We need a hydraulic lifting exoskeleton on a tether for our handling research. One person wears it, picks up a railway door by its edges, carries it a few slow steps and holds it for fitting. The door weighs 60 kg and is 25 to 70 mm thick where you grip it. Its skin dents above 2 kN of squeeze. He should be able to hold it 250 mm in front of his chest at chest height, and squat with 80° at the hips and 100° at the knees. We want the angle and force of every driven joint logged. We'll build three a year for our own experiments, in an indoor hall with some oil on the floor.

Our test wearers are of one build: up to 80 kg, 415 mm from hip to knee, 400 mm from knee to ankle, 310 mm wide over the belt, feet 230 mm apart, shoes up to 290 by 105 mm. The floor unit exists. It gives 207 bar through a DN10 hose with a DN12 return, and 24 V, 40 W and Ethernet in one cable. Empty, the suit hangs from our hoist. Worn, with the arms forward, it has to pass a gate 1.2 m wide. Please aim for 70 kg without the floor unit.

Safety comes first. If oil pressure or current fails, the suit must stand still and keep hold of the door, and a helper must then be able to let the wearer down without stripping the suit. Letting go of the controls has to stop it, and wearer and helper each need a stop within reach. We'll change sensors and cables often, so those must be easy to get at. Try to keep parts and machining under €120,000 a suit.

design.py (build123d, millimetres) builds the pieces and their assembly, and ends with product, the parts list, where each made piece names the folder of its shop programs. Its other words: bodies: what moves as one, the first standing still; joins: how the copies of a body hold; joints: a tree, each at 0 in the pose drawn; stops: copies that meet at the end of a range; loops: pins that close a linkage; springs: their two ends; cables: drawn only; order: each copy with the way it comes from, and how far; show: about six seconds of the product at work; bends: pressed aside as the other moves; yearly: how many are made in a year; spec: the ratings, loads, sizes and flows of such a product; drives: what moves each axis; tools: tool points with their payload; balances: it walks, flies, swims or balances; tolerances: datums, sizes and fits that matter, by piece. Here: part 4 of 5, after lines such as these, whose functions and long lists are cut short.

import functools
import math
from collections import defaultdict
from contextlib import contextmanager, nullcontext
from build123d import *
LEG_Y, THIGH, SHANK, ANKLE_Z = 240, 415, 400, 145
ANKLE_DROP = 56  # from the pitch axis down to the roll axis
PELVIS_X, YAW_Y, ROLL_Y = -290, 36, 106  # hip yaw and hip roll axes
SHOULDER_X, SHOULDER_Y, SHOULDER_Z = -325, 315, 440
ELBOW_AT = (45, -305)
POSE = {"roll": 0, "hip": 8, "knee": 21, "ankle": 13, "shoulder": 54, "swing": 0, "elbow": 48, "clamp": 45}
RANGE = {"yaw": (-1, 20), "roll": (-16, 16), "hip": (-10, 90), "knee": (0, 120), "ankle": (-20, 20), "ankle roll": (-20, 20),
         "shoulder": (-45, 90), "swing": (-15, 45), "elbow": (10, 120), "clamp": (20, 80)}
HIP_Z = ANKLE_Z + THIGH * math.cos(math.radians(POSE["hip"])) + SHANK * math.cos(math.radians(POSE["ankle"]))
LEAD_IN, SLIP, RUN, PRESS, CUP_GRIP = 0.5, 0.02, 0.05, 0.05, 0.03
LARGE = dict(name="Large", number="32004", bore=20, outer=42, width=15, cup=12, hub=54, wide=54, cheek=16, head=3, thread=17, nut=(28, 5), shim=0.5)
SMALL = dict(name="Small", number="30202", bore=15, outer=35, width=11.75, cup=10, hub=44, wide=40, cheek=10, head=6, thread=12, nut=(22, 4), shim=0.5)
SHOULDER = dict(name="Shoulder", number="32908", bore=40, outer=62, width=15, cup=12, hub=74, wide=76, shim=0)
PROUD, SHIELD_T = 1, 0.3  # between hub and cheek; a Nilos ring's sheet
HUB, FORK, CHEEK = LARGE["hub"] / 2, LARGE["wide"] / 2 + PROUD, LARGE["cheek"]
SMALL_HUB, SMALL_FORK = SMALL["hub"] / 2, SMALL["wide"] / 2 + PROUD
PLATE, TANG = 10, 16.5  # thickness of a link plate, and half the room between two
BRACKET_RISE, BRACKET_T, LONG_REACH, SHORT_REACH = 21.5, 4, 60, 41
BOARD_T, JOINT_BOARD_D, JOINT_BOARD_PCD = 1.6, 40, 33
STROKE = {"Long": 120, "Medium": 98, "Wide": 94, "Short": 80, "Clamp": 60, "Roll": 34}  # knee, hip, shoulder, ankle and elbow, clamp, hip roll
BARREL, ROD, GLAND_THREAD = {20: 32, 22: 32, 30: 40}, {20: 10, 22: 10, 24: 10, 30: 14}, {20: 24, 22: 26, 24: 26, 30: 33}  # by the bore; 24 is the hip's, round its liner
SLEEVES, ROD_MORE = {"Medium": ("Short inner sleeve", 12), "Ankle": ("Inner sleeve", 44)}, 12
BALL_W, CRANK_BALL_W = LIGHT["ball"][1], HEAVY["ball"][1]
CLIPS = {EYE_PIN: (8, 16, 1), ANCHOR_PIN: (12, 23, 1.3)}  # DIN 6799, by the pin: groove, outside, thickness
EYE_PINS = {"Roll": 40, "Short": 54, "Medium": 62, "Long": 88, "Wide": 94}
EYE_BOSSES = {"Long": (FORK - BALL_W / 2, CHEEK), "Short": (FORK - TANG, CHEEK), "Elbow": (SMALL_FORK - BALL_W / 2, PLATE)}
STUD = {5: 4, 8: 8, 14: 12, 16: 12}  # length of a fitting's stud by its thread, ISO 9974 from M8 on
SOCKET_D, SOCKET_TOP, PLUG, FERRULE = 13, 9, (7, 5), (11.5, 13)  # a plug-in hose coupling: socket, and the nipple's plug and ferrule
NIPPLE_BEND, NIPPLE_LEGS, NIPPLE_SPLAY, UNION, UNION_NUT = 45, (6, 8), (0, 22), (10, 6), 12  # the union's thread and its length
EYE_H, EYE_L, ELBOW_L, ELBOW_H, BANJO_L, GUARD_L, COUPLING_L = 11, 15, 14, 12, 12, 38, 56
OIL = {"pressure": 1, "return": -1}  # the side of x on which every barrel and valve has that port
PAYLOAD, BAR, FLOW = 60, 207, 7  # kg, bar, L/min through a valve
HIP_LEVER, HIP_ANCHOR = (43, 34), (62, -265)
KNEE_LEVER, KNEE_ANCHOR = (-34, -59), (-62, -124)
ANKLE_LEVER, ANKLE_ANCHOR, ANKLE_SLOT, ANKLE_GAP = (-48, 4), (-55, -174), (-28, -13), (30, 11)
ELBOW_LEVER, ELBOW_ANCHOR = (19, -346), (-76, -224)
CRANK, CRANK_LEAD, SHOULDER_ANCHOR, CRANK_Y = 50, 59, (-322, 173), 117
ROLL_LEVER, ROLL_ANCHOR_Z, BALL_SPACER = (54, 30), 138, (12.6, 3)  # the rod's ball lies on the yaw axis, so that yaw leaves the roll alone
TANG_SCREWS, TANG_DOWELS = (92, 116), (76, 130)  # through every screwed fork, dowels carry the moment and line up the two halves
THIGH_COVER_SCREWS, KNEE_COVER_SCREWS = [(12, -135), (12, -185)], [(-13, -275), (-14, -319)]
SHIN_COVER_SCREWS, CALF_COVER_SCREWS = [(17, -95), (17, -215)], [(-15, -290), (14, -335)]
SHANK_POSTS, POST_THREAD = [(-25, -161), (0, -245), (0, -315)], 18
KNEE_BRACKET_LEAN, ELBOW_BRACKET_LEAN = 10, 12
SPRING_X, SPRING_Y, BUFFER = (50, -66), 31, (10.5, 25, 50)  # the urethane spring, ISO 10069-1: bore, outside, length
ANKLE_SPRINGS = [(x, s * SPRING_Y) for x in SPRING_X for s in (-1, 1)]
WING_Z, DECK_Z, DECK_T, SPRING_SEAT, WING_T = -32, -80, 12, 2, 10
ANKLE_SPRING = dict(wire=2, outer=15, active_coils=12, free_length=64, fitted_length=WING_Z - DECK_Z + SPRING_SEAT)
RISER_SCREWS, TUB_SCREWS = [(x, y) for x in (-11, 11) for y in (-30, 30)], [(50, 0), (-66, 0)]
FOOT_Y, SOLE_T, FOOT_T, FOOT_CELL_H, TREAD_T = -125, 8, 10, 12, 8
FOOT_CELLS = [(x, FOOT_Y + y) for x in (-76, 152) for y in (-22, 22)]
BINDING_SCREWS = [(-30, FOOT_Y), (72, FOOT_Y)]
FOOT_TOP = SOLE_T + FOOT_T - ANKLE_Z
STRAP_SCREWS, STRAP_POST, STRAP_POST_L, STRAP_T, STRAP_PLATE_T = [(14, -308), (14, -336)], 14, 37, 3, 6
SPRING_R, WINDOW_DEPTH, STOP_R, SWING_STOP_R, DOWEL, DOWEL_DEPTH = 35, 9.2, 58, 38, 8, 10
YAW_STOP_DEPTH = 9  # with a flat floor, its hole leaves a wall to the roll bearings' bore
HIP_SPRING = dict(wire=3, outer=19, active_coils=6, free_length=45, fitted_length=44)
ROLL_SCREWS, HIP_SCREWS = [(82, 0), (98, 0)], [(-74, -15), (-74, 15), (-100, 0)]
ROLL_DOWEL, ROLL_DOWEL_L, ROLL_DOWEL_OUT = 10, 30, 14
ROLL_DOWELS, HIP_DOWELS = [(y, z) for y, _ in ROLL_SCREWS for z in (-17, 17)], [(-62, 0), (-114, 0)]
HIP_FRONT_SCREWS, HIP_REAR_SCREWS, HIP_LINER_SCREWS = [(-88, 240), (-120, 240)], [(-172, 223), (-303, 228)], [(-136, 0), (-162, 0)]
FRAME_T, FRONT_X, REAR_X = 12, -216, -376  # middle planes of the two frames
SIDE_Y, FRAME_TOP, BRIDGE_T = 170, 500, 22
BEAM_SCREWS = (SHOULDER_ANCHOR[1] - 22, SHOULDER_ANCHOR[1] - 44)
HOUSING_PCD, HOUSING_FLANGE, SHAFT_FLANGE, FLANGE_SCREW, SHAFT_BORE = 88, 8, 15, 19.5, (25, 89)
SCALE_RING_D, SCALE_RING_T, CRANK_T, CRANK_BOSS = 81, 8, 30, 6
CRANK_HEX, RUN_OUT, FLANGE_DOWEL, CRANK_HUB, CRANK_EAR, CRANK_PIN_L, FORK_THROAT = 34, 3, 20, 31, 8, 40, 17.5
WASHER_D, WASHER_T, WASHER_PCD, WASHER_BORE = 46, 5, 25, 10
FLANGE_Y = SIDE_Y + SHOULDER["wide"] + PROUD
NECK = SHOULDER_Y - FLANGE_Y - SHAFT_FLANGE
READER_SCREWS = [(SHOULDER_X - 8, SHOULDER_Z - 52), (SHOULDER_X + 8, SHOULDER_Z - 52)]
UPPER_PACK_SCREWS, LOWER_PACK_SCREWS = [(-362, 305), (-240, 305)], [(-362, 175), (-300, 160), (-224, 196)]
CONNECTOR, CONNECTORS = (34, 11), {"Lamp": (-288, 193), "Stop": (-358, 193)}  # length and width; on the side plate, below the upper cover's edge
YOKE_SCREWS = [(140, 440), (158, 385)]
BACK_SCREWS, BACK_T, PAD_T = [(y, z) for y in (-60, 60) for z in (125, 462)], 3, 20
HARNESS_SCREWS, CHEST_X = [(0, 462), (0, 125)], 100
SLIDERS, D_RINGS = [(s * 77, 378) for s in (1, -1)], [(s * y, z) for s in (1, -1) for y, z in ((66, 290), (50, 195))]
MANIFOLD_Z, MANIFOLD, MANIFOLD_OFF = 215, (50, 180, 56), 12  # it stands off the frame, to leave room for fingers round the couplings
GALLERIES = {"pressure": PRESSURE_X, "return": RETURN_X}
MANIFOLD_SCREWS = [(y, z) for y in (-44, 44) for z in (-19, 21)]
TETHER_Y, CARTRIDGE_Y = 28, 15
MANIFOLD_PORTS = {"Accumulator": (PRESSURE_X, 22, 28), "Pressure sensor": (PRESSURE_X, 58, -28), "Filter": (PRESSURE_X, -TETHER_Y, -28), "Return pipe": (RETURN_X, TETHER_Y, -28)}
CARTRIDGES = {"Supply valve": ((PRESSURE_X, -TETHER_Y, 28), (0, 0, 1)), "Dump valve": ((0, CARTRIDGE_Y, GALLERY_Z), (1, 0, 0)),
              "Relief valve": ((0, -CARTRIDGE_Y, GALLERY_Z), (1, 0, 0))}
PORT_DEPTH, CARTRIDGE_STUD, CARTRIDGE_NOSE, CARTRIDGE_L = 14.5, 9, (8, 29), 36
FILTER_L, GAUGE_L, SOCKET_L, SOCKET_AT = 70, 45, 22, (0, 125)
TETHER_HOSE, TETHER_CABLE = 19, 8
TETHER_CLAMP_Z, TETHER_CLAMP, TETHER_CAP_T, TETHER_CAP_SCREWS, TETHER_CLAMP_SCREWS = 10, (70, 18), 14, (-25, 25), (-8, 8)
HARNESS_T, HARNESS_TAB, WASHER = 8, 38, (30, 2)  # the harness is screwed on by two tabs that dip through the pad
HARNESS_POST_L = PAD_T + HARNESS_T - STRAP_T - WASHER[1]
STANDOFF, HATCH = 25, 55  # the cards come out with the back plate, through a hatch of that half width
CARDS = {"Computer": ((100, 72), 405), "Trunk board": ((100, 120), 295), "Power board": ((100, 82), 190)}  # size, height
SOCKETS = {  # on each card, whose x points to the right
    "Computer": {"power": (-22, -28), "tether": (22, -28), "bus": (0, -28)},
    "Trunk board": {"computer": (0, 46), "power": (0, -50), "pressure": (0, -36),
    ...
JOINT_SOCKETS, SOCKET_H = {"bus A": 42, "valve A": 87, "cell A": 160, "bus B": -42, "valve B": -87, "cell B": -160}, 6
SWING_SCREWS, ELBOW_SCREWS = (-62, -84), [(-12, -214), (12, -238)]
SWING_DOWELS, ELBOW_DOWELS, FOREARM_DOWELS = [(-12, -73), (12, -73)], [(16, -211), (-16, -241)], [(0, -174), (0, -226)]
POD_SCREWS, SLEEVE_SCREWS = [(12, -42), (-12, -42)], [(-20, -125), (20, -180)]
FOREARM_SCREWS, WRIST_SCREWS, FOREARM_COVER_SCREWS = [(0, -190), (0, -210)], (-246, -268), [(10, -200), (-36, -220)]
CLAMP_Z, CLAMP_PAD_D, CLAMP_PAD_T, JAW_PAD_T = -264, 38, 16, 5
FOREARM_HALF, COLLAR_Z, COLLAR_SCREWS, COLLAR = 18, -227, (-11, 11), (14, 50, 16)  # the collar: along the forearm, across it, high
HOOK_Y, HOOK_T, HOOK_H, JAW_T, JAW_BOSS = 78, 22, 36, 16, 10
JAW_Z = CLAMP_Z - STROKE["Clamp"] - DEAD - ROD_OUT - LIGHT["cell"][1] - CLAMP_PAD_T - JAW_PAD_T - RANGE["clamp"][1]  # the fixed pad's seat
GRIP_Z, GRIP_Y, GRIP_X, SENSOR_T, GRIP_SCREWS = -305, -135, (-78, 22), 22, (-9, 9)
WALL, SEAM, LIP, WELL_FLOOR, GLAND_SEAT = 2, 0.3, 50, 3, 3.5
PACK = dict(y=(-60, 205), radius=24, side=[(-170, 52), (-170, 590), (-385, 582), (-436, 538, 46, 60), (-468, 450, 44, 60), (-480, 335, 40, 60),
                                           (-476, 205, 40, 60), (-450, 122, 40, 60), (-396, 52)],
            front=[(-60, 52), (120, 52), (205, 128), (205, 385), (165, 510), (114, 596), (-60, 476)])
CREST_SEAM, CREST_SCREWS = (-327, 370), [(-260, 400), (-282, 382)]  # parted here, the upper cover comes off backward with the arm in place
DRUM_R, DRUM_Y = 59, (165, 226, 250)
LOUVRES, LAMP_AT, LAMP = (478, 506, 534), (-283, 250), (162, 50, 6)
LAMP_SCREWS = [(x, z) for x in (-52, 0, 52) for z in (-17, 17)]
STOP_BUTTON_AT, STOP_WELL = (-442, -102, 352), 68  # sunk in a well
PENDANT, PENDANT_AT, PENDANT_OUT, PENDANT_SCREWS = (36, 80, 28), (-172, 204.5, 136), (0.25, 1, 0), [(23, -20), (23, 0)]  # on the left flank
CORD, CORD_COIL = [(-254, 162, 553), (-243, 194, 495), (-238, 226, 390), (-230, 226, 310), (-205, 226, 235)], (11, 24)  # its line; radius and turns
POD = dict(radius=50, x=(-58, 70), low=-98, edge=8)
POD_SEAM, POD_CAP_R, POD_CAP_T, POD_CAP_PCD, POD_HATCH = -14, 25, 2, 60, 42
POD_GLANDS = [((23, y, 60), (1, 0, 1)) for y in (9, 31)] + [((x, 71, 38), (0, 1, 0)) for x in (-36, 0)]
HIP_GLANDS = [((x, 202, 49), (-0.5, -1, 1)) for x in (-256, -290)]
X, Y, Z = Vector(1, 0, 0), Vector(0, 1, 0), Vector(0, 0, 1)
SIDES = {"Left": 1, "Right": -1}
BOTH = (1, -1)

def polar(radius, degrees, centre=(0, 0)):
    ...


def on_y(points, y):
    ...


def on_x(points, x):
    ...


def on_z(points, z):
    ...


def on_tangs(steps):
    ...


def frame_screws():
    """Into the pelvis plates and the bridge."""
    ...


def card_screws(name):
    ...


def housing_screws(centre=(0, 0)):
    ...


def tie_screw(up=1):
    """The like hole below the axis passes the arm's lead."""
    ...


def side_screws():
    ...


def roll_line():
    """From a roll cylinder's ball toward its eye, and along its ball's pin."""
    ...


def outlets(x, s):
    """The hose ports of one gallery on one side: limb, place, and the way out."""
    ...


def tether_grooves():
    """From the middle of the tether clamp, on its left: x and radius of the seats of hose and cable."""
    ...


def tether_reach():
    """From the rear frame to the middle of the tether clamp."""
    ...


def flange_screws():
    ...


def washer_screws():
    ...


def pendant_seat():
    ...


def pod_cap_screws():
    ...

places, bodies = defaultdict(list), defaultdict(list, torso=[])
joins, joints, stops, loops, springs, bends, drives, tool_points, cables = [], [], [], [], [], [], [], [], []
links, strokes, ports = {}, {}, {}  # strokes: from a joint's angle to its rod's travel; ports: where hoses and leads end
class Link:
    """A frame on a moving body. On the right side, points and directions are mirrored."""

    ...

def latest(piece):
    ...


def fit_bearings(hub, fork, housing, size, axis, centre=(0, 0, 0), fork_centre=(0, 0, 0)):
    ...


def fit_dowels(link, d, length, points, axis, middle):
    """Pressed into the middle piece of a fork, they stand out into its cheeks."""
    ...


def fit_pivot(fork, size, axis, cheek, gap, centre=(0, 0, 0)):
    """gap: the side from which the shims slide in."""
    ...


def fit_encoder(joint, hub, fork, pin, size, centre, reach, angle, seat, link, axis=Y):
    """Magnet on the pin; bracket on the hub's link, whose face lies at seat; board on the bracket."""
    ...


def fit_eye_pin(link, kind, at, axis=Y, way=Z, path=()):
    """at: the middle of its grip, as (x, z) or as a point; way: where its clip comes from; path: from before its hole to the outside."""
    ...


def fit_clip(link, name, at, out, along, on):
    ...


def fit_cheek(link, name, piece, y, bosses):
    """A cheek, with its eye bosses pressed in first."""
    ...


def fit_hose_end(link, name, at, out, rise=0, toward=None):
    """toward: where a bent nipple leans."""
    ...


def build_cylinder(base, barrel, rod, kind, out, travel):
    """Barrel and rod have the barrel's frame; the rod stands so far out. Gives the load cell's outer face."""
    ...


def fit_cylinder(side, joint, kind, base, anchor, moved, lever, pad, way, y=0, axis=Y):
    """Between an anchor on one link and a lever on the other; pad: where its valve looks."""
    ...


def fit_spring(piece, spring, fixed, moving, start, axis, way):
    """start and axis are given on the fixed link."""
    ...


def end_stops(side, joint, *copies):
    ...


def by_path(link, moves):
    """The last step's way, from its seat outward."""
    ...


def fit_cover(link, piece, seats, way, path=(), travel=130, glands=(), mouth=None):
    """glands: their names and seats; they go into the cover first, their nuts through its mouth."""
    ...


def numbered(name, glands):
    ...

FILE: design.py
def build_hip(side):
    torso, s = links[side + " torso"], SIDES[side]
    block = torso.hinge(side, "yaw", "yaw block", (PELVIS_X, YAW_Y, 0), Z)
    roll, half = Y * (ROLL_Y - YAW_Y), HIP_SPRING["fitted_length"] / 2
    hip = block.hinge(side, "roll", "hip arm", roll, X)
    arm, fork = Link(hip.body, torso.frame, s, side + " hip arm"), Link(hip.body, torso.frame * Pos(0, s * LEG_Y, 0), s, side + " hip fork")
    fit_spring("Hip spring", HIP_SPRING, torso, block, (PELVIS_X - half, YAW_Y + SPRING_R, PROUD / 2 - FORK), X, Z)
    with torso.group(side.lower() + " hip", Z, 60):
        case = block.put("Yaw block", x=X * s)
        fit_bearings(block, torso, case, LARGE, Z, fork_centre=(PELVIS_X, YAW_Y, 0))
        fit_bearings(block, hip, case, LARGE, X, roll)
        yaw_stop = block.put("Dowel 8x20", (0, STOP_R, HUB - YAW_STOP_DEPTH), join=(case, "press"))
        with arm.group(side.lower() + " hip arm", Y, 110):
            beam = arm.put("Hip arm", z=Z * s)
            for t in BOTH:
                fit_dowels(hip, ROLL_DOWEL, ROLL_DOWEL_L, on_x(ROLL_DOWELS, t * (FORK + ROLL_DOWEL_OUT - ROLL_DOWEL_L / 2)), X * t, beam)
            fit_dowels(fork, DOWEL, 80, on_y(HIP_DOWELS, 0), Y, beam)
            for t in BOTH:
                with hip.group(f"{side.lower()} roll cheek {'front' if t > 0 else 'rear'}", X * t, 30):
                    cheek = hip.put("Roll cheek", X * t * (FORK + CHEEK / 2), x=X * s)
                    hip.put("Short eye boss", *on_x([ROLL_LEVER], t * FORK), z=X * -t, join=(cheek, "press"))
                hip.put("Cap screw M8x30", *on_x(ROLL_SCREWS, t * (FORK + CHEEK)), z=X * t, travel=32)
        fit_encoder("roll", block, hip, fit_pivot(hip, LARGE, -X, cheek, -Z), LARGE, roll, SHORT_REACH, 180, HUB, case, -X)
        for t in BOTH:
            fit_cheek(fork, "cheek", "Hip cheek", t * (FORK + CHEEK / 2), [("Long", HIP_LEVER)])
            fork.put("Button screw M8x30", *on_y(HIP_SCREWS, t * (FORK + CHEEK)), z=Y * t)
        fit_clip(fork, "hip", (-92, FORK + CHEEK, 18), Y, X, fork.cheeks[1])
    fit_spring("Hip spring", HIP_SPRING, torso, block, (PELVIS_X - half, YAW_Y + SPRING_R, FORK - PROUD / 2), X, Z)
    end_stops(side, "yaw", yaw_stop, "Pelvis plate-2")


def crank_pin():
    x, z = polar(CRANK, CRANK_LEAD - 90)
    return Vector(x, CRANK_Y - SHOULDER_Y, z)


def build_shoulder(side):
    torso, shoulder, s = links[side + " torso"], links[side.lower() + " shoulder block"], SIDES[side]
    axis, on_shaft = Vector(SHOULDER_X, SIDE_Y, SHOULDER_Z), lambda y: Y * (y - SHOULDER_Y)
    with torso.group(side.lower() + " shoulder", Y, 70):
        torso.plate = torso.put("Side plate", Y * (SIDE_Y + PLATE / 2))
        housing = torso.put("Shoulder housing", axis, z=Y)
        torso.put("Cap screw M6x16", *on_y(housing_screws((SHOULDER_X, SHOULDER_Z)), SIDE_Y + PLATE + HOUSING_FLANGE), z=Y)
        fit_bearings(torso, shoulder, housing, SHOULDER, Y, axis + Y * SHOULDER["wide"] / 2, on_shaft(SIDE_Y + SHOULDER["wide"] / 2))
        with shoulder.group(side.lower() + " shoulder shaft", Y, 120):
            block = shoulder.block = shoulder.put("Shoulder block", z=Z * s)
            fit_bearings(shoulder, links[side.lower() + " upper arm"], block, LARGE, X)
            shoulder.stop = shoulder.put("Dowel 8x20", (DOWEL_DEPTH - HUB, -SWING_STOP_R, 0), z=-X, join=(block, "press"))
            fit_dowels(shoulder, DOWEL, 2 * DOWEL_DEPTH, [(0, -NECK, t * FLANGE_DOWEL) for t in BOTH], -Y, block)
            fit_clip(shoulder, "shoulder", (19, -45, -HUB), -Z, X, block)
            fit_clip(shoulder, "upper grip", (-18, -45, -HUB), -Z, Y, block)
            shaft = shoulder.put("Shoulder shaft", on_shaft(FLANGE_Y), z=Y, way=-Y)
            shoulder.put("Cap screw M8x20", *on_y(flange_screws(), FLANGE_Y + 9 - SHOULDER_Y), z=-Y)
        face = SIDE_Y - PROUD - SCALE_RING_T
        shoulder.put("Scale ring", on_shaft(face), z=Y, way=-Y)
        torso.put("Scale reader", (SHOULDER_X, SIDE_Y, READER_SCREWS[0][1]), z=-Y, together=True)
        torso.port(side.lower() + " reader", (SHOULDER_X, SIDE_Y - 3.5, READER_SCREWS[0][1] - 11), -Z)
        torso.put("Cap screw M3x12", *on_y(READER_SCREWS, SIDE_Y - 4), z=-Y)
        shoulder.put(f"{side} crank", on_shaft(face), z=-Y, x=(crank_pin().X, 0, crank_pin().Z), join=(shaft, "press"))  # warmed to 110 C, and drawn home by the screws
        shoulder.put("Crank washer", on_shaft(face - CRANK_T + WASHER_T + 0.5), z=-Y)
        shoulder.put("Sunk screw M6x16", *on_y(washer_screws(), face - CRANK_T + 0.5 - SHOULDER_Y), z=-Y)
    if side == "Right":  # its fork comes over the rod end from above
        by_path(torso, [Vector(24, 0, 24), Y * 90])
    torso.put("Button screw M6x20", *on_y(side_screws(), SIDE_Y + PLATE), z=Y)
    if side == "Left":
        torso.put("Shoulder tie", *on_y([tie_screw()], 0), z=-Y, travel=300)
    torso.put("Cap screw M8x35", *on_y([tie_screw()], SIDE_Y + PLATE + HOUSING_FLANGE), z=Y, travel=40)

def build_manifold(torso):
    rear = REAR_X - FRAME_T / 2
    block = Link("torso", torso.frame * Pos(rear - MANIFOLD_OFF, 0, MANIFOLD_Z), name="manifold")
    block.put("Manifold spacer", *on_x(MANIFOLD_SCREWS, 0), z=X, way=-X)
    with block.group("manifold", -X, 60):
        block.put("Manifold")
        for side, s in SIDES.items():
            for oil, x in GALLERIES.items():
                for limb, at, out in outlets(x, s):
                    fit_hose_end(block, f"{side.lower()} {limb} {oil} outlet", at, out)
        for piece, (at, out) in CARTRIDGES.items():
            block.put(piece, at, z=out)
            block.port(piece.lower(), Vector(at) + Vector(out) * CARTRIDGE_L, out)
        for piece, at in MANIFOLD_PORTS.items():
            block.put(piece, at, z=Z * at[2])
        for oil, stem in (("Pressure", "Filter"), ("Return", "Return pipe")):
            block.put(oil + " coupling", Vector(MANIFOLD_PORTS[stem]) - Z * FILTER_L, z=-Z)
            block.port(oil.lower() + " coupling", Vector(MANIFOLD_PORTS[stem]) - Z * (FILTER_L + COUPLING_L), -Z)
    block.port("pressure sensor", Vector(MANIFOLD_PORTS["Pressure sensor"]) - Z * GAUGE_L, -Z)
    block.put("Cap screw M6x70", *on_x(MANIFOLD_SCREWS, -MANIFOLD[0]), z=-X, travel=80)
    clamp = Link("torso", torso.frame * Pos(rear - tether_reach(), 0, TETHER_CLAMP_Z), name="tether clamp")
    clamp.put("Tether clamp", way=-X)
    clamp.put("Cap screw M6x80", *((tether_reach() - TETHER_CLAMP[0], y, 0) for y in TETHER_CLAMP_SCREWS), z=-X, travel=90)
    (hose, _), (cable, _) = tether_grooves()
    for oil, s in (("return", 1), ("pressure", -1)):
        clamp.put("Tether cap", Y * s * TETHER_Y, x=X * s, way=Y * s, travel=20)
        clamp.put("Cap screw M5x25", *((x, s * (TETHER_Y + TETHER_CAP_T), 0) for x in TETHER_CAP_SCREWS), z=Y * s, travel=30)
        clamp.port(oil + " clamp", (s * hose, s * TETHER_Y, 0), Z)
    clamp.port("cable clamp", (cable, TETHER_Y, 0), Z)


def fit_shoulder_cylinder(side, path):
    fit_cylinder(side, "shoulder", "Wide", links[side + " torso"], SHOULDER_ANCHOR, links[side.lower() + " shoulder block"], crank_pin(), -Y, Z, CRANK_Y)
    by_path(links["torso"], path)


def fit_crank_pin(side):
    links[side.lower() + " shoulder block"].put("Crank pin", crank_pin() - Y * (CRANK_BALL_W / 2 + CRANK_EAR), z=-Y, travel=58)


def build_torso():
    torso = Link("torso", Pos(0, 0, HIP_Z))
    for side, s in SIDES.items():
        half = Link("torso", torso.frame, s, side + " torso")
        shoulder = half.hinge(side, "shoulder", "shoulder block", (SHOULDER_X, SHOULDER_Y, SHOULDER_Z), -Y, (0, -POSE["shoulder"], 0))
        shoulder.hinge(side, "swing", "upper arm", (0, 0, 0), X, (s * POSE["swing"], 0, 0), holds_by="hand")  # free; a load between the clamps ties both arms
    torso.put("Pelvis plate", (PELVIS_X, 0, -FORK), z=-Z)
    for side in SIDES:
        build_hip(side)
    torso.put("Pelvis plate", (PELVIS_X, 0, FORK))
    for s in BOTH:
        fit_pivot(torso, LARGE, Z, latest("Pelvis plate"), X, (PELVIS_X, s * YAW_Y, 0))
    torso.put("Front frame", X * FRONT_X, way=X)
    torso.put("Bridge", Z * FRAME_TOP)
    torso.put("Rear frame", X * REAR_X, way=-X)
    for x, way in ((FRONT_X, X), (REAR_X, -X)):
        torso.put("Sunk screw M8x30", *on_x(frame_screws(), x + way.X * FRAME_T / 2), z=way)
    ball, (_, pin) = Vector(PELVIS_X, YAW_Y, ROLL_ANCHOR_Z), roll_line()
    for side in SIDES:
        hip = links[side.lower() + " hip arm"]
        fit_cylinder(side, "roll", "Roll", hip, (0, ROLL_LEVER[1]), links[side + " torso"], ball, X, Z, ROLL_LEVER[0], X)
        fit_eye_pin(hip, "Long", Vector(0, *ROLL_LEVER), -X)
    build_shoulder("Left")
    fit_shoulder_cylinder("Left", [Z * -38, Y * -40, Z * 38, X * 30, Y * -300])
    fit_crank_pin("Left")
    torso.put("Anchor beam", (SHOULDER_ANCHOR[0], 0, SHOULDER_ANCHOR[1]))
    by_path(torso, [X * -34, Y * -350])
    fit_shoulder_cylinder("Right", [X * 38, Y * -120])
    build_shoulder("Right")
    fit_crank_pin("Right")
    for side in SIDES:
        half = links[side + " torso"]
        fit_eye_pin(half, "Wide", Vector(*on_y([SHOULDER_ANCHOR], SIDE_Y + PLATE - EYE_PINS["Wide"] / 2)))  # it also dowels the beam to the side plate
        half.put("Button screw M8x25", *((SHOULDER_ANCHOR[0], SIDE_Y + PLATE, z) for z in BEAM_SCREWS), z=Y)
        half.put("Ball spacer", ball + pin * BALL_W / 2, ball - pin * (BALL_W / 2 + BALL_SPACER[1]), z=pin, way=X, travel=25)
        fit_eye_pin(half, "Roll", ball, pin, X, [X * 40, Vector(0, -45, 20), X * 120])
    build_manifold(torso)
    torso.put("Tether socket", (REAR_X - FRAME_T / 2, *SOCKET_AT), z=-X)
    torso.port("socket outside", (REAR_X - FRAME_T / 2 - SOCKET_L, *SOCKET_AT), -X)
    torso.port("socket inside", (REAR_X + FRAME_T / 2, *SOCKET_AT), X)
    torso.put("Hoist eye", (PELVIS_X, 0, FRAME_TOP))


def build_foot(side, cross, foot):
    s = SIDES[side]
    block = cross.put("Ankle cross")
    fit_bearings(cross, links[side.lower() + " shank"], block, LARGE, Y, fork_centre=Z * -SHANK)
    fit_bearings(cross, foot, block, SMALL, X, Z * -ANKLE_DROP, Z * -ANKLE_DROP)
    cross.put("Cap screw M6x10", *((x, SPRING_Y, WING_Z) for x in SPRING_X), z=-Z)  # their heads centre the springs
    for x in SPRING_X:
        fit_spring("Ankle spring", ANKLE_SPRING, cross, foot, (x, SPRING_Y, WING_Z), -Z, -Z)
    with foot.group(side.lower() + " ankle base", -Z, 60):
        base = foot.put("Ankle base")
        foot.put("Cap screw M6x10", *on_z(ANKLE_SPRINGS, DECK_Z - SPRING_SEAT))
        buffers = foot.put("Ankle buffer", *((x, -SPRING_Y, DECK_Z - SPRING_SEAT) for x in SPRING_X), join=(base, "glue"))
    bends.extend([buffer, block] for buffer in buffers)
    fit_pivot(foot, SMALL, X, base, Y, Z * -ANKLE_DROP)
    end_stops(side, "ankle roll", block, base)
    fit_cover(foot, "Ankle cover", on_z(TUB_SCREWS, DECK_Z - DECK_T), -Z)
    foot.put("Foot riser", way=-Z)
    plate = foot.put(f"{side} foot plate", Z * (FOOT_TOP - FOOT_T), way=-Z)
    foot.put("Sunk screw M6x55", *((x, y, FOOT_TOP - FOOT_T) for x, y in RISER_SCREWS), z=-Z)
    foot.put("Sole", Z * (SOLE_T / 2 - ANKLE_Z), z=Z * s, way=-Z, join=(plate, "glue"))
    foot.put("Foot load cell", *on_z(FOOT_CELLS, FOOT_TOP))
    for k, (x, y) in enumerate(FOOT_CELLS, 1):
        foot.port(f"{foot.body} cell {k}", (x - math.copysign(13, x), y, FOOT_TOP + 5), X * -x)
    tread = FOOT_TOP + FOOT_CELL_H + TREAD_T
    foot.put("Tread plate", (0, FOOT_Y, tread - TREAD_T), travel=10)
    foot.put("Sunk screw M5x16", *((x, y, tread) for x, y in FOOT_CELLS))
    foot.put("Shoe binding", (0, FOOT_Y, tread))
    foot.put("Button screw M5x10", *((x, y, tread + 3) for x, y in BINDING_SCREWS))


def build_leg(side):
    s, hip = SIDES[side], links[side + " hip fork"]
    thigh = hip.hinge(side, "hip", "thigh", (0, 0, 0), -Y, (0, -POSE["hip"], 0))
    shank = thigh.hinge(side, "knee", "shank", Z * -THIGH, Y, (0, POSE["knee"], 0))
    cross = shank.hinge(side, "ankle", "ankle cross", Z * -SHANK, -Y, (0, -POSE["ankle"], 0))
    foot = cross.hinge(side, "ankle roll", "foot", Z * -ANKLE_DROP, X)
    foot = Link(foot.body, cross.frame, s)
    with thigh.group(thigh.body, -Z, 110):
        thigh.put("Thigh plate", Y * -(TANG + PLATE / 2))
        for fork, at, up in ((hip, Z * 0, Z), (shank, Z * -THIGH, -Z)):
            head = thigh.put("Link head", at, z=up, way=Y)
            fit_dowels(thigh, DOWEL, 50, [at - up * z for z in TANG_DOWELS], Y, head)
            fit_bearings(thigh, fork, head, LARGE, Y, at)
        plate = thigh.put("Thigh plate", Y * (TANG + PLATE / 2), way=Y)
        for t in BOTH:
            thigh.put("Button screw M8x25", *on_y(on_tangs(TANG_SCREWS), t * (TANG + PLATE)), z=Y * t)
        fit_cylinder(side, "hip", "Medium", thigh, HIP_ANCHOR, hip, *on_y([HIP_LEVER], 0), Y, X)
        fit_cylinder(side, "knee", "Long", thigh, KNEE_ANCHOR, shank, *on_y([KNEE_LEVER], 0), Y, -X)
        for anchor in (HIP_ANCHOR, KNEE_ANCHOR):
            fit_eye_pin(thigh, "Short", anchor)
    fit_encoder("hip", thigh, hip, fit_pivot(hip, LARGE, Y, hip.cheeks[1], Z), LARGE, (0, 0, 0), LONG_REACH, -90, TANG + PLATE, plate)
    fit_eye_pin(hip, "Long", HIP_LEVER)
    with shank.group(shank.body, -Z, 110):
        fit_cheek(shank, "plate", "Shank plate", -FORK - CHEEK / 2, [("Long", KNEE_LEVER), ("Short", ANKLE_ANCHOR)])
        shank.put("Shank post", *on_y(SHANK_POSTS, 0), z=Y)
        fit_cheek(shank, "plate", "Shank plate", FORK + CHEEK / 2, [("Long", KNEE_LEVER), ("Short", ANKLE_ANCHOR)])
        for t in BOTH:
            shank.put("Button screw M8x30", *on_y(SHANK_POSTS, t * (FORK + CHEEK)), z=Y * t)  # tightened once both pivot pins are in
        fit_cylinder(side, "ankle", "Short", shank, ANKLE_ANCHOR, cross, *on_y([ANKLE_LEVER], 0), -X, -X)
        fit_eye_pin(shank, "Long", ANKLE_ANCHOR)
        for name, x, z in (("knee", -21, -80), ("ankle", -16, -264)):
            fit_clip(shank, name, (x, FORK + CHEEK, z), Y, -Z, shank.cheeks[1])
    fit_encoder("knee", thigh, shank, fit_pivot(shank, LARGE, Y, shank.cheeks[1], X), LARGE, Z * -THIGH, LONG_REACH, 90 - KNEE_BRACKET_LEAN, TANG + PLATE, plate)
    fit_eye_pin(shank, "Long", KNEE_LEVER)
    with cross.group(foot.body, -Z, 80):
        build_foot(side, cross, foot)
    fork = Link(shank.body, shank.frame * Pos(0, 0, -SHANK), s, side + " ankle fork")
    fit_encoder("ankle", cross, fork, fit_pivot(fork, LARGE, Y, shank.cheeks[1], X + Z), LARGE, (0, 0, 0), SHORT_REACH, 0, HUB, latest("Ankle cross"))
    fit_eye_pin(cross, "Short", ANKLE_LEVER)
    fit_cover(links[side + " hip arm"], f"{side} hip front", on_z(HIP_FRONT_SCREWS, HUB), Z, travel=90)


def cover_leg(side):
    arm, thigh, shank = links[side + " hip arm"], links[side.lower() + " thigh"], links[side.lower() + " shank"]
    fit_cover(arm, f"{side} hip rear", on_z(HIP_REAR_SCREWS, HUB), Z, [Y * 220], glands=numbered(side + " hip", HIP_GLANDS), mouth=(150, -150, 0))
    fit_cover(arm, f"{side} hip liner", on_y(HIP_LINER_SCREWS, LEG_Y - FORK), -Y, travel=35)
    for link, name, screws, seat in ((thigh, "thigh", THIGH_COVER_SCREWS, TANG + PLATE), (thigh, "knee", KNEE_COVER_SCREWS, TANG + PLATE),
                                     (shank, "shin", SHIN_COVER_SCREWS, FORK + CHEEK), (shank, "calf", CALF_COVER_SCREWS, FORK + CHEEK)):
        fit_cover(link, f"{side} {name} cover", on_y(screws, seat), Y, [Y * 7, X * -15, Y * 120] if name == "calf" else ())
        fit_cover(link, f"{side} {name} liner", on_y(screws, -seat), -Y, travel=45)
    (x, top), (_, low) = STRAP_SCREWS
    seat = Vector(x, -TANG - PLATE - STRAP_POST_L, (top + low) / 2)
    thigh.put("Strap post", *on_y(STRAP_SCREWS, -TANG - PLATE), z=-Y, travel=40)
    thigh.put("Thigh strap", seat, z=Z * SIDES[side], way=-Y, travel=20)
    thigh.put("Strap plate", seat - Y * STRAP_T, z=-Y, travel=20)
    thigh.put("Sunk screw M6x55", *on_y(STRAP_SCREWS, seat.Y - STRAP_T - STRAP_PLATE_T), z=-Y)
    by_path(thigh, [Y * -60, Z * -70, X * 250])


def fit_upper_pack_cover(side, half):
    """Lamp and stop button go into it on the bench. Their short leads are plugged in under its edge, and unplugged there, while the lower cover is off."""
    lamp, face, (length, wide) = Vector(LAMP_AT[0], PACK["y"][1], LAMP_AT[1]), SIDE_Y + PLATE, CONNECTOR
    with half.group(side.lower() + " upper pack cover with lamp", -X, 300):
        cover = half.put(f"{side} upper pack cover")
        half.put("Lamp", lamp, z=Y)
        half.port(side.lower() + " lamp", lamp, -Y)
        half.put("Tapping screw 2.9x9.5", *(lamp + at for at in on_y(LAMP_SCREWS, LAMP[2] / 2)), z=Y)
        if side == "Right":
            links["torso"].put("Stop button", STOP_BUTTON_AT, z=-X, join=(cover, "clamp"))
            links["torso"].port("stop button", Vector(STOP_BUTTON_AT) + X * 40, X)
    half.put("Button screw M4x12", *on_y(UPPER_PACK_SCREWS, face + WELL_FLOOR), z=Y)
    for name in ["Lamp"] + ["Stop"] * (side == "Right"):
        at = Vector(*on_y([CONNECTORS[name]], face))
        half.put(name + " connector", at, z=Y, travel=30, join=(half.plate, "glue"))
        for end, s in (("front", 1), ("rear", -1)):
            half.port(f"{side} {name} connector {end}".lower(), at + (s * length / 2, wide / 2, 0), X * s)


def cover_torso():
    """The cards are plugged in, and unplugged, through the side plates' windows while the covers are off."""
    torso, face = links["torso"], FRONT_X + FRAME_T / 2
    with torso.group("back plate with cards", X, 120):
        plate = torso.put("Back plate", X * face, z=X)
        for name, (_, z) in CARDS.items():
            torso.put("Standoff", *on_x(card_screws(name), face), z=-X)
            torso.put("Sunk screw M3x10", *on_x(card_screws(name), face + BACK_T), z=X)
            torso.put(name, (face - STANDOFF, 0, z), z=-X, x=-Y)
            torso.put("Button screw M3x6", *on_x(card_screws(name), face - STANDOFF - BOARD_T), z=-X)
            for socket, (u, v) in SOCKETS[name].items():
                torso.port(f"{name} {socket}", (face - STANDOFF - BOARD_T - (13 if name == "Computer" else SOCKET_H), -u, z + v), -X)
    torso.put("Button screw M5x10", *on_x(BACK_SCREWS, face + BACK_T), z=X)
    for side in SIDES:
        half = links[side + " torso"]
        crest = fit_cover(half, f"{side} pack crest", on_y(CREST_SCREWS, SIDE_Y + PLATE), Y, travel=350)
        half.put("Shoulder drum", (SHOULDER_X, DRUM_Y[1], SHOULDER_Z), z=Y, travel=130, join=(crest, "glue"))
        fit_upper_pack_cover(side, half)
        fit_cover(half, f"{side} lower pack cover", on_y(LOWER_PACK_SCREWS, SIDE_Y + PLATE), Y, travel=220)
        fit_cover(half, f"{side} yoke", on_x(YOKE_SCREWS, face), X)
    seat = Link("torso", torso.frame * pendant_seat().location, name="pendant")
    seat.put("Pendant")
    seat.put("Tapping screw 2.9x9.5", *((x, -z, LAMP[2] / 2) for x, z in PENDANT_SCREWS))
    seat.port("pendant lead", (0, -PENDANT[1] / 2, PENDANT[2] / 2), -Y)
    torso.put("Back pad", X * (face + BACK_T), z=X, join=(plate, "glue"))
    torso.put("Harness", way=X, travel=120)
    torso.put("Harness ring", *on_x(D_RINGS, CHEST_X + 2), together=True)
    torso.put("Harness slider", *on_x(SLIDERS, CHEST_X + 2), together=True)
    for at in on_x(HARNESS_SCREWS, face + BACK_T + STRAP_T):
        torso.put("Harness washer", at, z=X)
        by_path(torso, [X * 30, Z * 70, X * 400])
    top, belt = map(Vector, on_x(HARNESS_SCREWS, face + BACK_T + STRAP_T + WASHER[1]))
    torso.put("Harness post", top, z=X, travel=30)
    torso.put("Harness plate", top + X * HARNESS_POST_L, z=X)
    by_path(torso, [X * 2, Z * 70, X * 400])
    torso.put("Button screw M6x45", top + X * (HARNESS_POST_L + BACK_T), z=X)
    torso.put("Button screw M6x20", belt, z=X)


def build_arm(side):
    s, upper, shoulder = SIDES[side], links[side.lower() + " upper arm"], links[side.lower() + " shoulder block"]
    fore = upper.hinge(side, "elbow", "forearm", *on_y([ELBOW_AT], 0), -Y, (0, -POSE["elbow"], 0))
    elbow = Link(upper.body, upper.frame * Pos(ELBOW_AT[0], 0, ELBOW_AT[1]), s, side + " elbow fork")
    with upper.group(upper.body, -Z, 80):
        beam = upper.put("Upper arm")
        fit_dowels(upper, DOWEL, 80, on_x(SWING_DOWELS, 0), X, beam)
        fit_dowels(upper, DOWEL, 60, on_y(ELBOW_DOWELS, 0), Y, beam)
        for t in BOTH:
            fit_cheek(upper, "cheek", "Elbow cheek", t * (SMALL_FORK + PLATE / 2), [("Elbow", ELBOW_LEVER)])
            upper.put("Button screw M8x25", *on_y(ELBOW_SCREWS, t * (SMALL_FORK + PLATE)), z=Y * t)
        for name, y in (("elbow", 6), ("lower grip", -7)):
            fit_clip(upper, name, (FORK, y, -223), X, -Z, beam)
        cheek = upper.put("Front swing cheek", X * (FORK + CHEEK / 2), way=X)
    end_stops(side, "swing", shoulder.stop, upper.put("Swing cheek", X * -(FORK + CHEEK / 2), x=X * s, way=-X))
    for t in BOTH:
        upper.put("Button screw M8x30", *((t * (FORK + CHEEK), 0, z) for z in SWING_SCREWS), z=X * t)
    fit_encoder("swing", shoulder, upper, fit_pivot(upper, LARGE, X, cheek, Z), LARGE, (0, 0, 0), SHORT_REACH, 180, HUB, shoulder.block, X)
    with fore.group(fore.body, -Z, 90):
        beam = fore.put("Forearm")
        fit_bearings(fore, elbow, beam, SMALL, Y)
        fit_dowels(fore, DOWEL, 50, on_y(FOREARM_DOWELS, 0), Y, beam)
        for t in BOTH:
            fore.put("Wrist plate", Y * t * (TANG + PLATE / 2), way=Y * t)
            fore.put("Button screw M8x25", *on_y(FOREARM_SCREWS, t * (TANG + PLATE)), z=Y * t)
        fit_cylinder(side, "elbow", "Short", fore, ELBOW_ANCHOR, upper, *on_y([ELBOW_LEVER], 0), -X, -X)
        fit_eye_pin(fore, "Short", ELBOW_ANCHOR)
        fore.put("Wrist collar", (FOREARM_HALF, 0, COLLAR_Z), z=X, x=Z, travel=30)
        fore.put("Cap screw M3x20", *((FOREARM_HALF + COLLAR[2] - 3, y, COLLAR_Z) for y in COLLAR_SCREWS), z=X)
        build_hand(side, fore)
    fit_encoder("elbow", fore, elbow, fit_pivot(elbow, SMALL, -Y, upper.cheeks[-1], Z), SMALL, (0, 0, 0), SHORT_REACH, ELBOW_BRACKET_LEAN - 90, TANG, beam, -Y)
    fit_eye_pin(upper, "Medium", ELBOW_LEVER)
    for half, t in (("front", 1), ("rear", -1)):
        glands = [(name, seat) for name, seat in numbered(side + " pod", POD_GLANDS) if t * (seat[0][0] - POD_SEAM) > 0]
        fit_cover(upper, f"{side} pod {half}", on_x(POD_SCREWS, t * (FORK + CHEEK)), X * t, glands=glands)
    upper.put("Pod cap", X * POD["x"][1], z=X, x=Y * s, travel=20)
    upper.put("Tapping screw 2.9x9.5", *on_x(pod_cap_screws(), POD["x"][1] + POD_CAP_T), z=X)
    for half, t in SIDES.items():
        fit_cover(upper, f"{half} sleeve", on_y(SLEEVE_SCREWS, s * t * SMALL_FORK), Y * s * t, travel=60)
        fit_cover(fore, f"{half} forearm cover", on_y(FOREARM_COVER_SCREWS, s * t * (TANG + PLATE)), Y * s * t, travel=60)


def build_hand(side, fore):
    s, name, face, out = SIDES[side], side.lower() + " clamp", TANG + PLATE, RANGE["clamp"][1] - POSE["clamp"]
    frame = fore.frame * Plane((0, 0, CLAMP_Z), x_dir=Y, z_dir=-Z).location
    barrel, rod = Link(fore.body, frame, name=name + " barrel"), Link(name + " rod", frame)
    with fore.group(name + " cylinder", -Z, 60):
        rod.put("Clamp pad", Z * build_cylinder(fore, barrel, rod, "Clamp", out, [-out, STROKE["Clamp"] - out]))
    hook = fore.put("Hook", x=X * s, way=Y)
    fore.put("Grip sensor", Y * -face, x=X * s, way=-Y)
    fore.put("Cap screw M8x80", *((0, 9 - face - SENSOR_T, z) for z in WRIST_SCREWS), z=-Y, travel=95)
    fore.put("Jaw boss", Z * (JAW_Z - JAW_BOSS), way=X)
    fore.put("Jaw pad", Z * JAW_Z, together=True)
    fore.put("Button screw M8x25", Z * (JAW_Z - JAW_BOSS - JAW_T), z=-Z)
    fore.put("Grip frame", (0, -face - SENSOR_T, GRIP_Z), z=Z * s, way=-Y)
    fore.put("Cap screw M5x20", *((x, -face - SENSOR_T - PLATE, GRIP_Z) for x in GRIP_SCREWS), z=-Y)
    fore.put("Grip", (GRIP_X[0], GRIP_Y, GRIP_Z), z=X, x=-Z, way=-Y)
    for x, way in zip(GRIP_X, (-X, X)):
        fore.put("Button screw M6x20", Vector(x, GRIP_Y, GRIP_Z) + way * PLATE, z=way)
    fore.port(side.lower() + " grip sensor", (0, -face - SENSOR_T + 6, WRIST_SCREWS[0] + 10), Z)
    fore.port(side.lower() + " grip", (GRIP_X[0] + 6, GRIP_Y, GRIP_Z + 11.2), Z)
    tool_points.append({"on": hook, "at": fore.point(Z * (JAW_Z + JAW_PAD_T + POSE["clamp"] / 2)), "payload_kg": PAYLOAD / 2})


build_torso()
for hand in SIDES:
    build_leg(hand)
cover_torso()
for hand in SIDES:
    cover_leg(hand)
    build_arm(hand)


# ---------------------------------------------------------------- Hoses and leads

def through_gland(*ends):
    return all(isinstance(end, str) and {"inside", "outside"} & set(end.split()) for end in ends)


def lay(side, d, *run):
    """A run names the ports that it joins, and between them each link with the points that the run has on it.

    The runs are mirrored and the barrels aren't, so line A carries the pressure on the left and the return on the right.
    """
    through, link = [], None
    lines = dict(zip("AB", list(OIL)[::SIDES[side]]))
    run = [item.format(side.lower(), **lines) if isinstance(item, str) else item for item in run]
    for k, item in enumerate(run):
        if not isinstance(item, str):
            through.append([link.body, link.point(item), None])
        elif item in ports:
            body, at, way = ports[item]
            through.append([body, at, way if k == 0 or through_gland(run[k - 1], item) else -way])
        else:
            link = links.get(f"{side} {item}") or links[f"{side.lower()} {item}"]
    for (_, before, _), point, (_, after, _) in zip(through, through[1:], through[2:]):
        a, b = point[1] - before, after - point[1]
        point[2] = point[2] or (a / a.dot(a) + b / b.dot(b)).normalized()
    through[-1][2] = through[-1][2] or (through[-1][1] - through[-2][1]).normalized()
    cables.append({"d": d, "finish": "black rubber", "through": through})


def coiled(line, radius, turns):
    """The points of a cord that winds round a line."""
    path, points = Edge.make_spline([Vector(p) for p in line]), []
    for k in range(1, 4 * turns):
        at, way = path @ (k / 4 / turns), path % (k / 4 / turns)
        points.append(at + (way.cross(X).normalized() * radius).rotate(Axis((0, 0, 0), way), 90 * k))
    return points


# A leg's feed is DN5 and the other hoses DN4: with hip, knee and ankle all at full speed, the last of them loses about 35 of the 207 bar
FEED, HOSE, GRIP_CABLE, BUS, LEAD = 9.5, 8, 4, 3.5, 2.2
SIDE_RUNS = [
    (FEED, "{} leg {A} outlet", "torso", (-428, 156, 171), (-416, 129, 95), "{} hip outside 2", "{} hip inside 2", "hip arm", (-210, 278, 40), (-28, 241, 44), "thigh",
     (77, 17, 26), "{} hip {A}"),
    (FEED, "{} leg {B} outlet", "torso", (-422, 171, 144), (-375, 129, 89), "{} hip outside 1", "{} hip inside 1", "hip arm", (-202, 268, 36), (-95, 216, 34),
     (-12, 230, 45), "thigh", (94, -19, 23), (98, -17, 11), "{} hip {B}"),
    (HOSE, "{} hip {B} branch", "thigh", (-23, 44, -158), (14, 47, -261), "{} knee {B} branch"),
    (HOSE, "{} hip {A} branch", "thigh", (39, 57, -124), (27, 59, -143), (19, 33, -211), (-2, 43, -242), (-43, 56, -291), "{} knee {A} branch"),
    (HOSE, "{} knee {A}", "shank", (-19, 20, -100), (23, 18, -132), (16, 12, -184), (-8, 0, -214), (-29, -20, -238), (-49, -48, -268), (-64, -46, -298), "{} ankle {A}"),
    (HOSE, "{} knee {B}", "shank", (-29, 8, -88), (25, -5, -126), (6, 0, -182), (-28, 15, -227), (-48, 48, -267), (-64, 46, -298), "{} ankle {B}"),
    (HOSE, "{} shoulder {B} outlet", "torso", (-368, 79, 396), "{} shoulder {B}"),
    (HOSE, "{} shoulder {A} outlet", "torso", (-358, 92, 394), "{} shoulder {A}"),
    (HOSE, "{} roll {B} outlet", "torso", (-378, 62, 53), (-291, 7, 86), (-269, 30, 116), "{} roll {B}"),
    (HOSE, "{} roll {A} outlet", "torso", (-389, 79, 65), (-325, 18, 91), "{} roll {A}"),
    (HOSE, "{} arm {A} outlet", "torso", (-415, 54, 353), (-393, 10, 532), (-367, 85, 643), (-358, 207, 667), (-367, 311, 623), "{} pod outside 2", "{} pod inside 2",
     "upper arm", (-14, 33, 41), (-24, 39, 39), "{} pod inside 3", "{} pod outside 3", "upper arm", (-43, 189, -66), (-39, 171, -111), (-28, 61, -301), "{} elbow {A}"),
    (HOSE, "{} arm {B} outlet", "torso", (-392, 28, 461), (-369, 48, 597), (-339, 153, 649), (-359, 283, 621), "{} pod outside 1", "{} pod inside 1", "upper arm",
     (6, 15, 43), (0, 28, 36), (-2, 39, 35), "{} pod inside 4", "{} pod outside 4", "upper arm", (-14, 185, -16), (-11, 126, -189), (-38, 70, -312), "{} elbow {B}"),
    (HOSE, "{} elbow {A} branch", "forearm", (-64, 56, -105), (-51, 56, -127), (-35, 6, -176), (-32, 5, -287), (-11, 46, -324), (18, 40, -375), "{} clamp {A}"),
    (HOSE, "{} elbow {B} branch", "forearm", (-72, -62, -121), (-57, -37, -166), (-44, -4, -185), (-49, -41, -310), (-10, -64, -356), "{} clamp {B}"),
    (BUS, "Trunk board {} leg", "torso", (-325, 42, 214), "{} roll board bus A"),
    (BUS, "{} roll board bus B", "hip arm", (-362, 86, -36), (-370, 144, -31), (-345, 215, 3), (-274, 275, 13), (-200, 282, 17), "{} hip clip", "hip arm",
     (-59, 289, 21), (-53, 289, 15), "thigh", (-58, 49, -27), (-53, 51, -33), "{} hip board bus A"),
    (BUS, "{} hip board bus B", "thigh", (20, 33, -118), (28, 39, -323), "{} knee board bus A"),
    (BUS, "{} knee board bus B", "thigh", (-37, 53, -392), "{} knee clip", "shank", (-15, 50, -184), "{} ankle clip", "shank", (-3, 51, -291), (-27, 51, -330),
     (14, 48, -363), "{} ankle board bus B"),
    (BUS, "Trunk board {} arm", "torso", (-282, 44, 355), (-340, 58, 410), (-356, 100, 414), (-360, 169, 410), (-359, 193, 410), (-336, 205, 395), (-302, 197, 397),
     (-289, 224, 420), "shoulder block", (0, -64, -42), "{} shoulder clip", "shoulder block", (47, -38, -29), "{} swing board bus A"),
    (BUS, "{} swing board bus B", "shoulder block", (57, -15, 37), "upper arm", (56, 25, 35), (54, 29, -11), (53, 0, -27), (47, -28, -44), (28, -25, -76), (26, -25, -110),
     (36, -15, -141), (34, 3, -194), "{} elbow clip", "upper arm", (70, -26, -249), (91, -48, -262), "{} elbow board bus A"),
    (GRIP_CABLE, "Power board {} grip", "torso", (-280, 39, 211), (-281, 26, 330), (-345, 52, 402), (-364, 105, 408), (-364, 168, 410), (-363, 195, 407), (-348, 208, 392),
     (-320, 207, 390), (-302, 228, 407), "shoulder block", (-18, -60, -37), "{} upper grip clip", "upper arm", (-13, -13, -31), (5, -6, -34), (26, -24, -49),
     (20, -27, -85), (19, -23, -116), (32, -25, -146), (35, -6, -190), "{} lower grip clip", "upper arm", (58, -10, -254), "forearm", (58, -16, -12), (28, -42, -100),
     (-14, -50, -190), (-62, -95, -245), "{} grip"),
    (BUS, "Power board {} lamp", "torso", (-271, 70, 205), (-269, 160, 238), (-251, 185, 216), "{} lamp connector front"),
    (BUS, "{} lamp connector rear", "torso", (-325, 188, 214), (-304, 183, 244), "{} lamp"),
    (LEAD, "Trunk board {} valve", "torso", (-295, 48, 252), "{} shoulder valve"),
    (LEAD, "Trunk board {} cell", "torso", (-257, 67, 399), "{} shoulder cell"),
    (LEAD, "Trunk board {} reader", "torso", (-280, 144, 330), "{} reader"),
    (LEAD, "{} roll board valve A", "hip arm", (-325, 110, 80), (-266, 154, 62), "{} roll valve"),
    (LEAD, "{} roll board cell A", "hip arm", (-351, 130, 18), (-360, 109, 29), (-347, 89, 40), "{} roll cell"),
    (LEAD, "{} hip board valve B", "thigh", (39, 49, -42), (26, 32, -140), (42, 50, -182), "{} hip valve"),
    (LEAD, "{} hip board cell B", "thigh", (26, 52, 30), (46, 42, -55), "{} hip cell"),
    (LEAD, "{} knee board valve B", "thigh", (-28, 30, -326), (-30, 42, -229), "{} knee valve"),
    (LEAD, "{} knee board cell B", "thigh", (-29, 51, -438), (-45, 48, -405), (-35, 32, -339), (-24, 33, -271), (-2, 23, -242), (-2, -22, -238), (-22, -40, -252),
     (-78, -34, -330), (-60, -26, -398), "{} knee cell"),
    (LEAD, "{} ankle board valve B", "shank", (-10, 51, -369), (-39, 42, -334), (-59, 36, -292), (-80, 21, -243), "{} ankle valve"),
    (LEAD, "{} ankle board cell B", "shank", (-45, 47, -387), (-54, 40, -366), "{} ankle cell"),
    (LEAD, "{} ankle board cell A", "ankle cross", (-37, 45, -39), "foot", (-20, 40, -107), (-44, -10, -119), (-41, -78, -120), "{} foot cell 2"),
    (LEAD, "{} elbow board valve B", "forearm", (-87, -35, -135), "{} elbow valve"),
    (LEAD, "{} elbow board cell B", "forearm", (-63, -57, -15), "{} elbow cell"),
    (LEAD, "{} elbow board valve A", "forearm", (40, -8, -38), (21, -2, -165), (21, -2, -212), (21, -2, -240), "{} clamp valve"),
    (LEAD, "{} elbow board cell A", "forearm", (36, -47, 31), (33, -14, -66), (27, 0, -145), (21, 2, -212), (21, 2, -242), (21, -24, -315), (-43, -17, -393),
     "{} clamp cell"),
    (BUS, "{} elbow board bus B", "forearm", (-10, -40, -125), "{} grip sensor"),
    (LEAD, "{} foot cell 2", "foot", (-45, -125, -122), "{} foot cell 1"),
    (LEAD, "{} foot cell 2", "foot", (38, -102, -121), "{} foot cell 4"),
    (LEAD, "{} foot cell 4", "foot", (122, -125, -122), "{} foot cell 3"),
]
TRUNK_RUNS = [
    (BUS, "socket inside", "torso", (-310, 0, 107), "Power board tether"),
    (BUS, "Power board computer", "torso", (-283, 22, 296), "Computer power"),
    (BUS, "Power board trunk", "torso", (-256, -18, 230), (-256, -6, 240), "Trunk board power"),
    (BUS, "Computer bus", "torso", (-268, 0, 356), "Trunk board computer"),
    (BUS, "Power board stop", "torso", (-268, -22, 232), (-271, -114, 254), (-312, -165, 240), (-320, -181, 211), "right stop connector front"),
    (BUS, "right stop connector rear", "torso", (-401, -183, 225), (-396, -165, 320), (-380, -120, 350), "stop button"),
    (BUS, "Power board dump", "torso", (-302, 28, 215), "dump valve"),
    (BUS, "Power board supply", "torso", (-392, -37, 302), "supply valve"),
    (LEAD, "Trunk board pressure", "torso", (-403, 97, 133), "pressure sensor"),
    (BUS, "socket inside", "torso", (-347, 0, 244), (-314, -9, 297), "Computer tether"),
    (BUS, "Power board pendant", "torso", (-272, 43, 187), (-255, 74, 263), (-245, 84, 425), (-256, 84, 538), (-257, 112, 575), (-257, 143, 570),
     *coiled(CORD, *CORD_COIL), (-195, 207, 231), "pendant lead"),
    (TETHER_CABLE, "socket outside", "torso", (-424, 2, 120), "cable clamp", "torso", (-444, 24, -48), (-510, 6, -130), (-524, 3, -216), (-430, 9, -340),
     (-197, 54, -596), (-135, 380, -850), (-43, 808, -937), (500, 958, -940)),
    (TETHER_HOSE, "pressure coupling", "pressure clamp", "torso", (-444, -27, -45), (-508, -23, -118), (-531, -22, -199), (-500, -20, -275), (-347, -6, -437),
     (-197, 30, -596), (-152, 380, -856), (-60, 820, -935), (500, 980, -935)),
    (TETHER_HOSE, "return coupling", "return clamp", "torso", (-426, 28, -60), (-490, 28, -144), (-496, 28, -226), (-425, 30, -321), (-190, 60, -574), (-118, 385, -838),
     (-26, 796, -935), (500, 936, -935)),
]
for hand in SIDES:
    for row in SIDE_RUNS + TRUNK_RUNS * (hand == "Left"):
        lay(hand, *row)
for fitting, tether in zip(("Tether valve", "Tether swivel"), (cable for cable in cables if cable["d"] == TETHER_HOSE)):
    _, at, way = tether["through"][-6]
    Link("torso", Location(), name="floor").put(fitting, at, z=way, x=way.cross(X) * -at.Y, way=-X)


# ---------------------------------------------------------------- What the pieces are

def made(names, material, finish, **more):
    return {name: {"folder": name.lower().replace(" ", "_"), "material": material, "finish": finish, **more} for name in names}


def handed(*names):
    return [f"{side} {name}" for name in names for side in SIDES]

def thread(male, d, pitch, start, end):
    """start and end: points, or heights on the z axis."""
    start, end = ([0, 0, p] if isinstance(p, (int, float)) else p for p in (start, end))
    return {"male": male, "d": d, "pitch": pitch, "from": start, "to": end}


def unit(name, material, finish, grams, *threads, **more):
    return {"bought": name, "material": material, "finish": finish, "grams": grams, **({"threads": threads} if threads else {}), **more}


def dowel(d, length):
    return unit(f"hardened dowel pin {d} m6 x {length}, steel, ISO 8734", "hardened steel, 60 HRC", "ground steel", round(0.0062 * d * d * length, 1))


BLUE, RED, BRIGHT, BLACK, OLIVE = "#1d3a86 paint", "#b23c38 paint", "aluminium", "#1c1d21 paint", "#6b6753 paint"
STANDARDS = {"Cap": "ISO4762", "Button": "ISO7380", "Sunk": "ISO10642", "Tapping": "TAPPING"}
HOSE_COUPLING = "plug-in swivel hose coupling 350 bar: socket M8 x 1 with inner hexagon and seals, and swaged nipple"
JAW_PAD = "gripper pad 35 x 15, urethane face on an aluminium back, M8"
pieces = {
    **made(["Bridge", "Anchor beam", "Manifold", "Hip arm", "Hip cheek", "Link head", "Thigh plate", "Shank plate",
            "Shank post", "Ankle cross", "Ankle base", "Shoulder housing", "Shoulder tie", *handed("crank"), "Shoulder block", "Swing cheek", "Front swing cheek",
            "Upper arm", "Elbow cheek", "Forearm", "Wrist plate", *(kind + " eye boss" for kind in EYE_BOSSES)], "aluminium 7075-T6", BRIGHT),
    **made(["Back plate", "Strap plate", "Harness plate", "Wrist collar", "Tether clamp", "Tether cap", "Magnet holder", "Long board bracket", "Short board bracket"], "aluminium 6061-T6", BRIGHT),
    **made(["Front frame", "Rear frame"], "aluminium 6061-T6", BLACK),
    **made(["Foot riser", "Tread plate", *handed("foot plate")], "aluminium 7075-T6", OLIVE),
    **made(["Pelvis plate", "Side plate", "Yaw block", "Roll cheek", "Hook", "Grip frame"], "aluminium 7075-T6", BLACK),
    **made(["Shoulder shaft", "Crank washer", "Large pivot pin", "Small pivot pin", *(kind + " eye pin" for kind in EYE_PINS)], "alloy steel 42CrMo4", "nickel"),
    **made(["Hip spring", "Ankle spring"], "spring steel", "zinc steel"),
    **made(["Joint board", "Trunk board", "Power board"], "FR4", "#1f9a6c plastic"),
    **made(["Sole"], "rubber NBR", "black rubber"),
    **made(["Back pad"], "foam", "#b9b8ae plastic"),
    **made(["Ankle cover", "Shoulder drum", "Pod cap", *handed("hip front", "hip rear", "thigh cover", "knee cover", "shin cover", "calf cover", "pack crest", "upper pack cover", "lower pack cover", "yoke",
                                                    "pod front", "pod rear", "sleeve", "forearm cover")], "PA12", BLUE),
    **made(handed("hip liner", "thigh liner", "knee liner", "shin liner", "calf liner"), "PA12", RED),
    **{name: {"bought": f"{STANDARDS[name.split()[0]]} {name.split()[-1]}"} for name in places if " screw " in name},
    **{f"E clip {groove}": {"bought": f"DIN6799 {groove}"} for groove, *_ in CLIPS.values()},
    **{name: dowel(*map(int, name.split()[1].split("x"))) for name in places if name.startswith((f"Dowel {DOWEL}x", f"Dowel {ROLL_DOWEL}x"))},
    "Dowel 3x10": {"bought": "ISO2338 3x10"},
    "Magnet": {"bought": "MAGNET 6x2.5"},
    **{f"{seal} {d}": unit(f"{seal.lower()} for a rod of {d}, groove after ISO 7425-2", "rubber NBR", "black rubber", 0.3) for seal in ("Rod seal", "Wiper") for d in ROD.values()},
    "Eye bush 30": unit("wrapped plain bush 10 x 12 x 30, ISO 3547", "bronze", "bronze", 8),
    "Eye bush 40": unit("wrapped plain bush 16 x 18 x 40, ISO 3547", "bronze", "bronze", 17),
    **{name: unit(f"distance sleeve 10 x 18 x {n}", "aluminium", BRIGHT, round(0.48 * n)) for name, n in SLEEVES.values()},
    "Ball spacer": unit("rod end spacer 10 x 12.6 x 3", "steel", "zinc steel", 1),
    "Ankle buffer": unit("polyurethane spring 25 x 10.5 x 50, 95 Shore A, 500 N/mm, ISO 10069-1", "polyurethane rubber", "#c9c8c0 plastic", 24),
    "Crank pin": unit("socket shoulder bolt, shoulder 12 by 40, thread M10", "alloy steel", "blackened steel", 61, thread(True, 10, 1.5, -CRANK_PIN_L - 16, -CRANK_PIN_L)),
    "Servo valve": unit("miniature servo valve 7 L/min 210 bar, 10 mA, closed centre, ISO 10372 size 01, with port seals", "aluminium", "steel", 95),
    "Holding valve": unit("sandwich load-holding valve, ISO 10372 size 01: leak-free seats in A and B, shut by springs and held open by the pressure in P, "
                          "with 250 bar port reliefs, port seals and a release spindle that takes a key at either end", "aluminium", "steel", 35),
    "Reducing valve": unit("sandwich pressure-reducing valve 50 bar with orifice in P, ISO 10372 size 01, with port seals", "aluminium", "steel", 40),
    "Banjo": unit("banjo with sealing rings, M5, for 4 mm steel pipe, 250 bar", "steel", "zinc steel", 6, thread(True, 5, 0.8, -4, 0)),
    "Port socket": unit(HOSE_COUPLING, "steel", "zinc steel", 9, thread(True, 8, 1, -STUD[8], 0)),
    "Banjo socket": unit(HOSE_COUPLING, "steel", "zinc steel", 12, thread(True, 8, 1, -STUD[8], 0)),
    "Hose nipple": unit(HOSE_COUPLING, "steel", "zinc steel", 7),
    "Banjo union": unit("hollow screw M8 x 1 with inner hexagon, sealing rings and union nose M10 x 1, 350 bar", "steel", "zinc steel", 11,
                        thread(True, 8, 1, -STUD[8], 0), thread(True, UNION[0], 1, EYE_H + SOCKET_TOP - UNION[1], EYE_H + SOCKET_TOP)),
    "Bent nipple": unit("swaged 45 degree hose nipple DN4 with union nut M10 x 1 and seal, 350 bar", "steel", "zinc steel", 13, thread(False, UNION[0], 1, LEAD_IN - UNION[1], 0)),
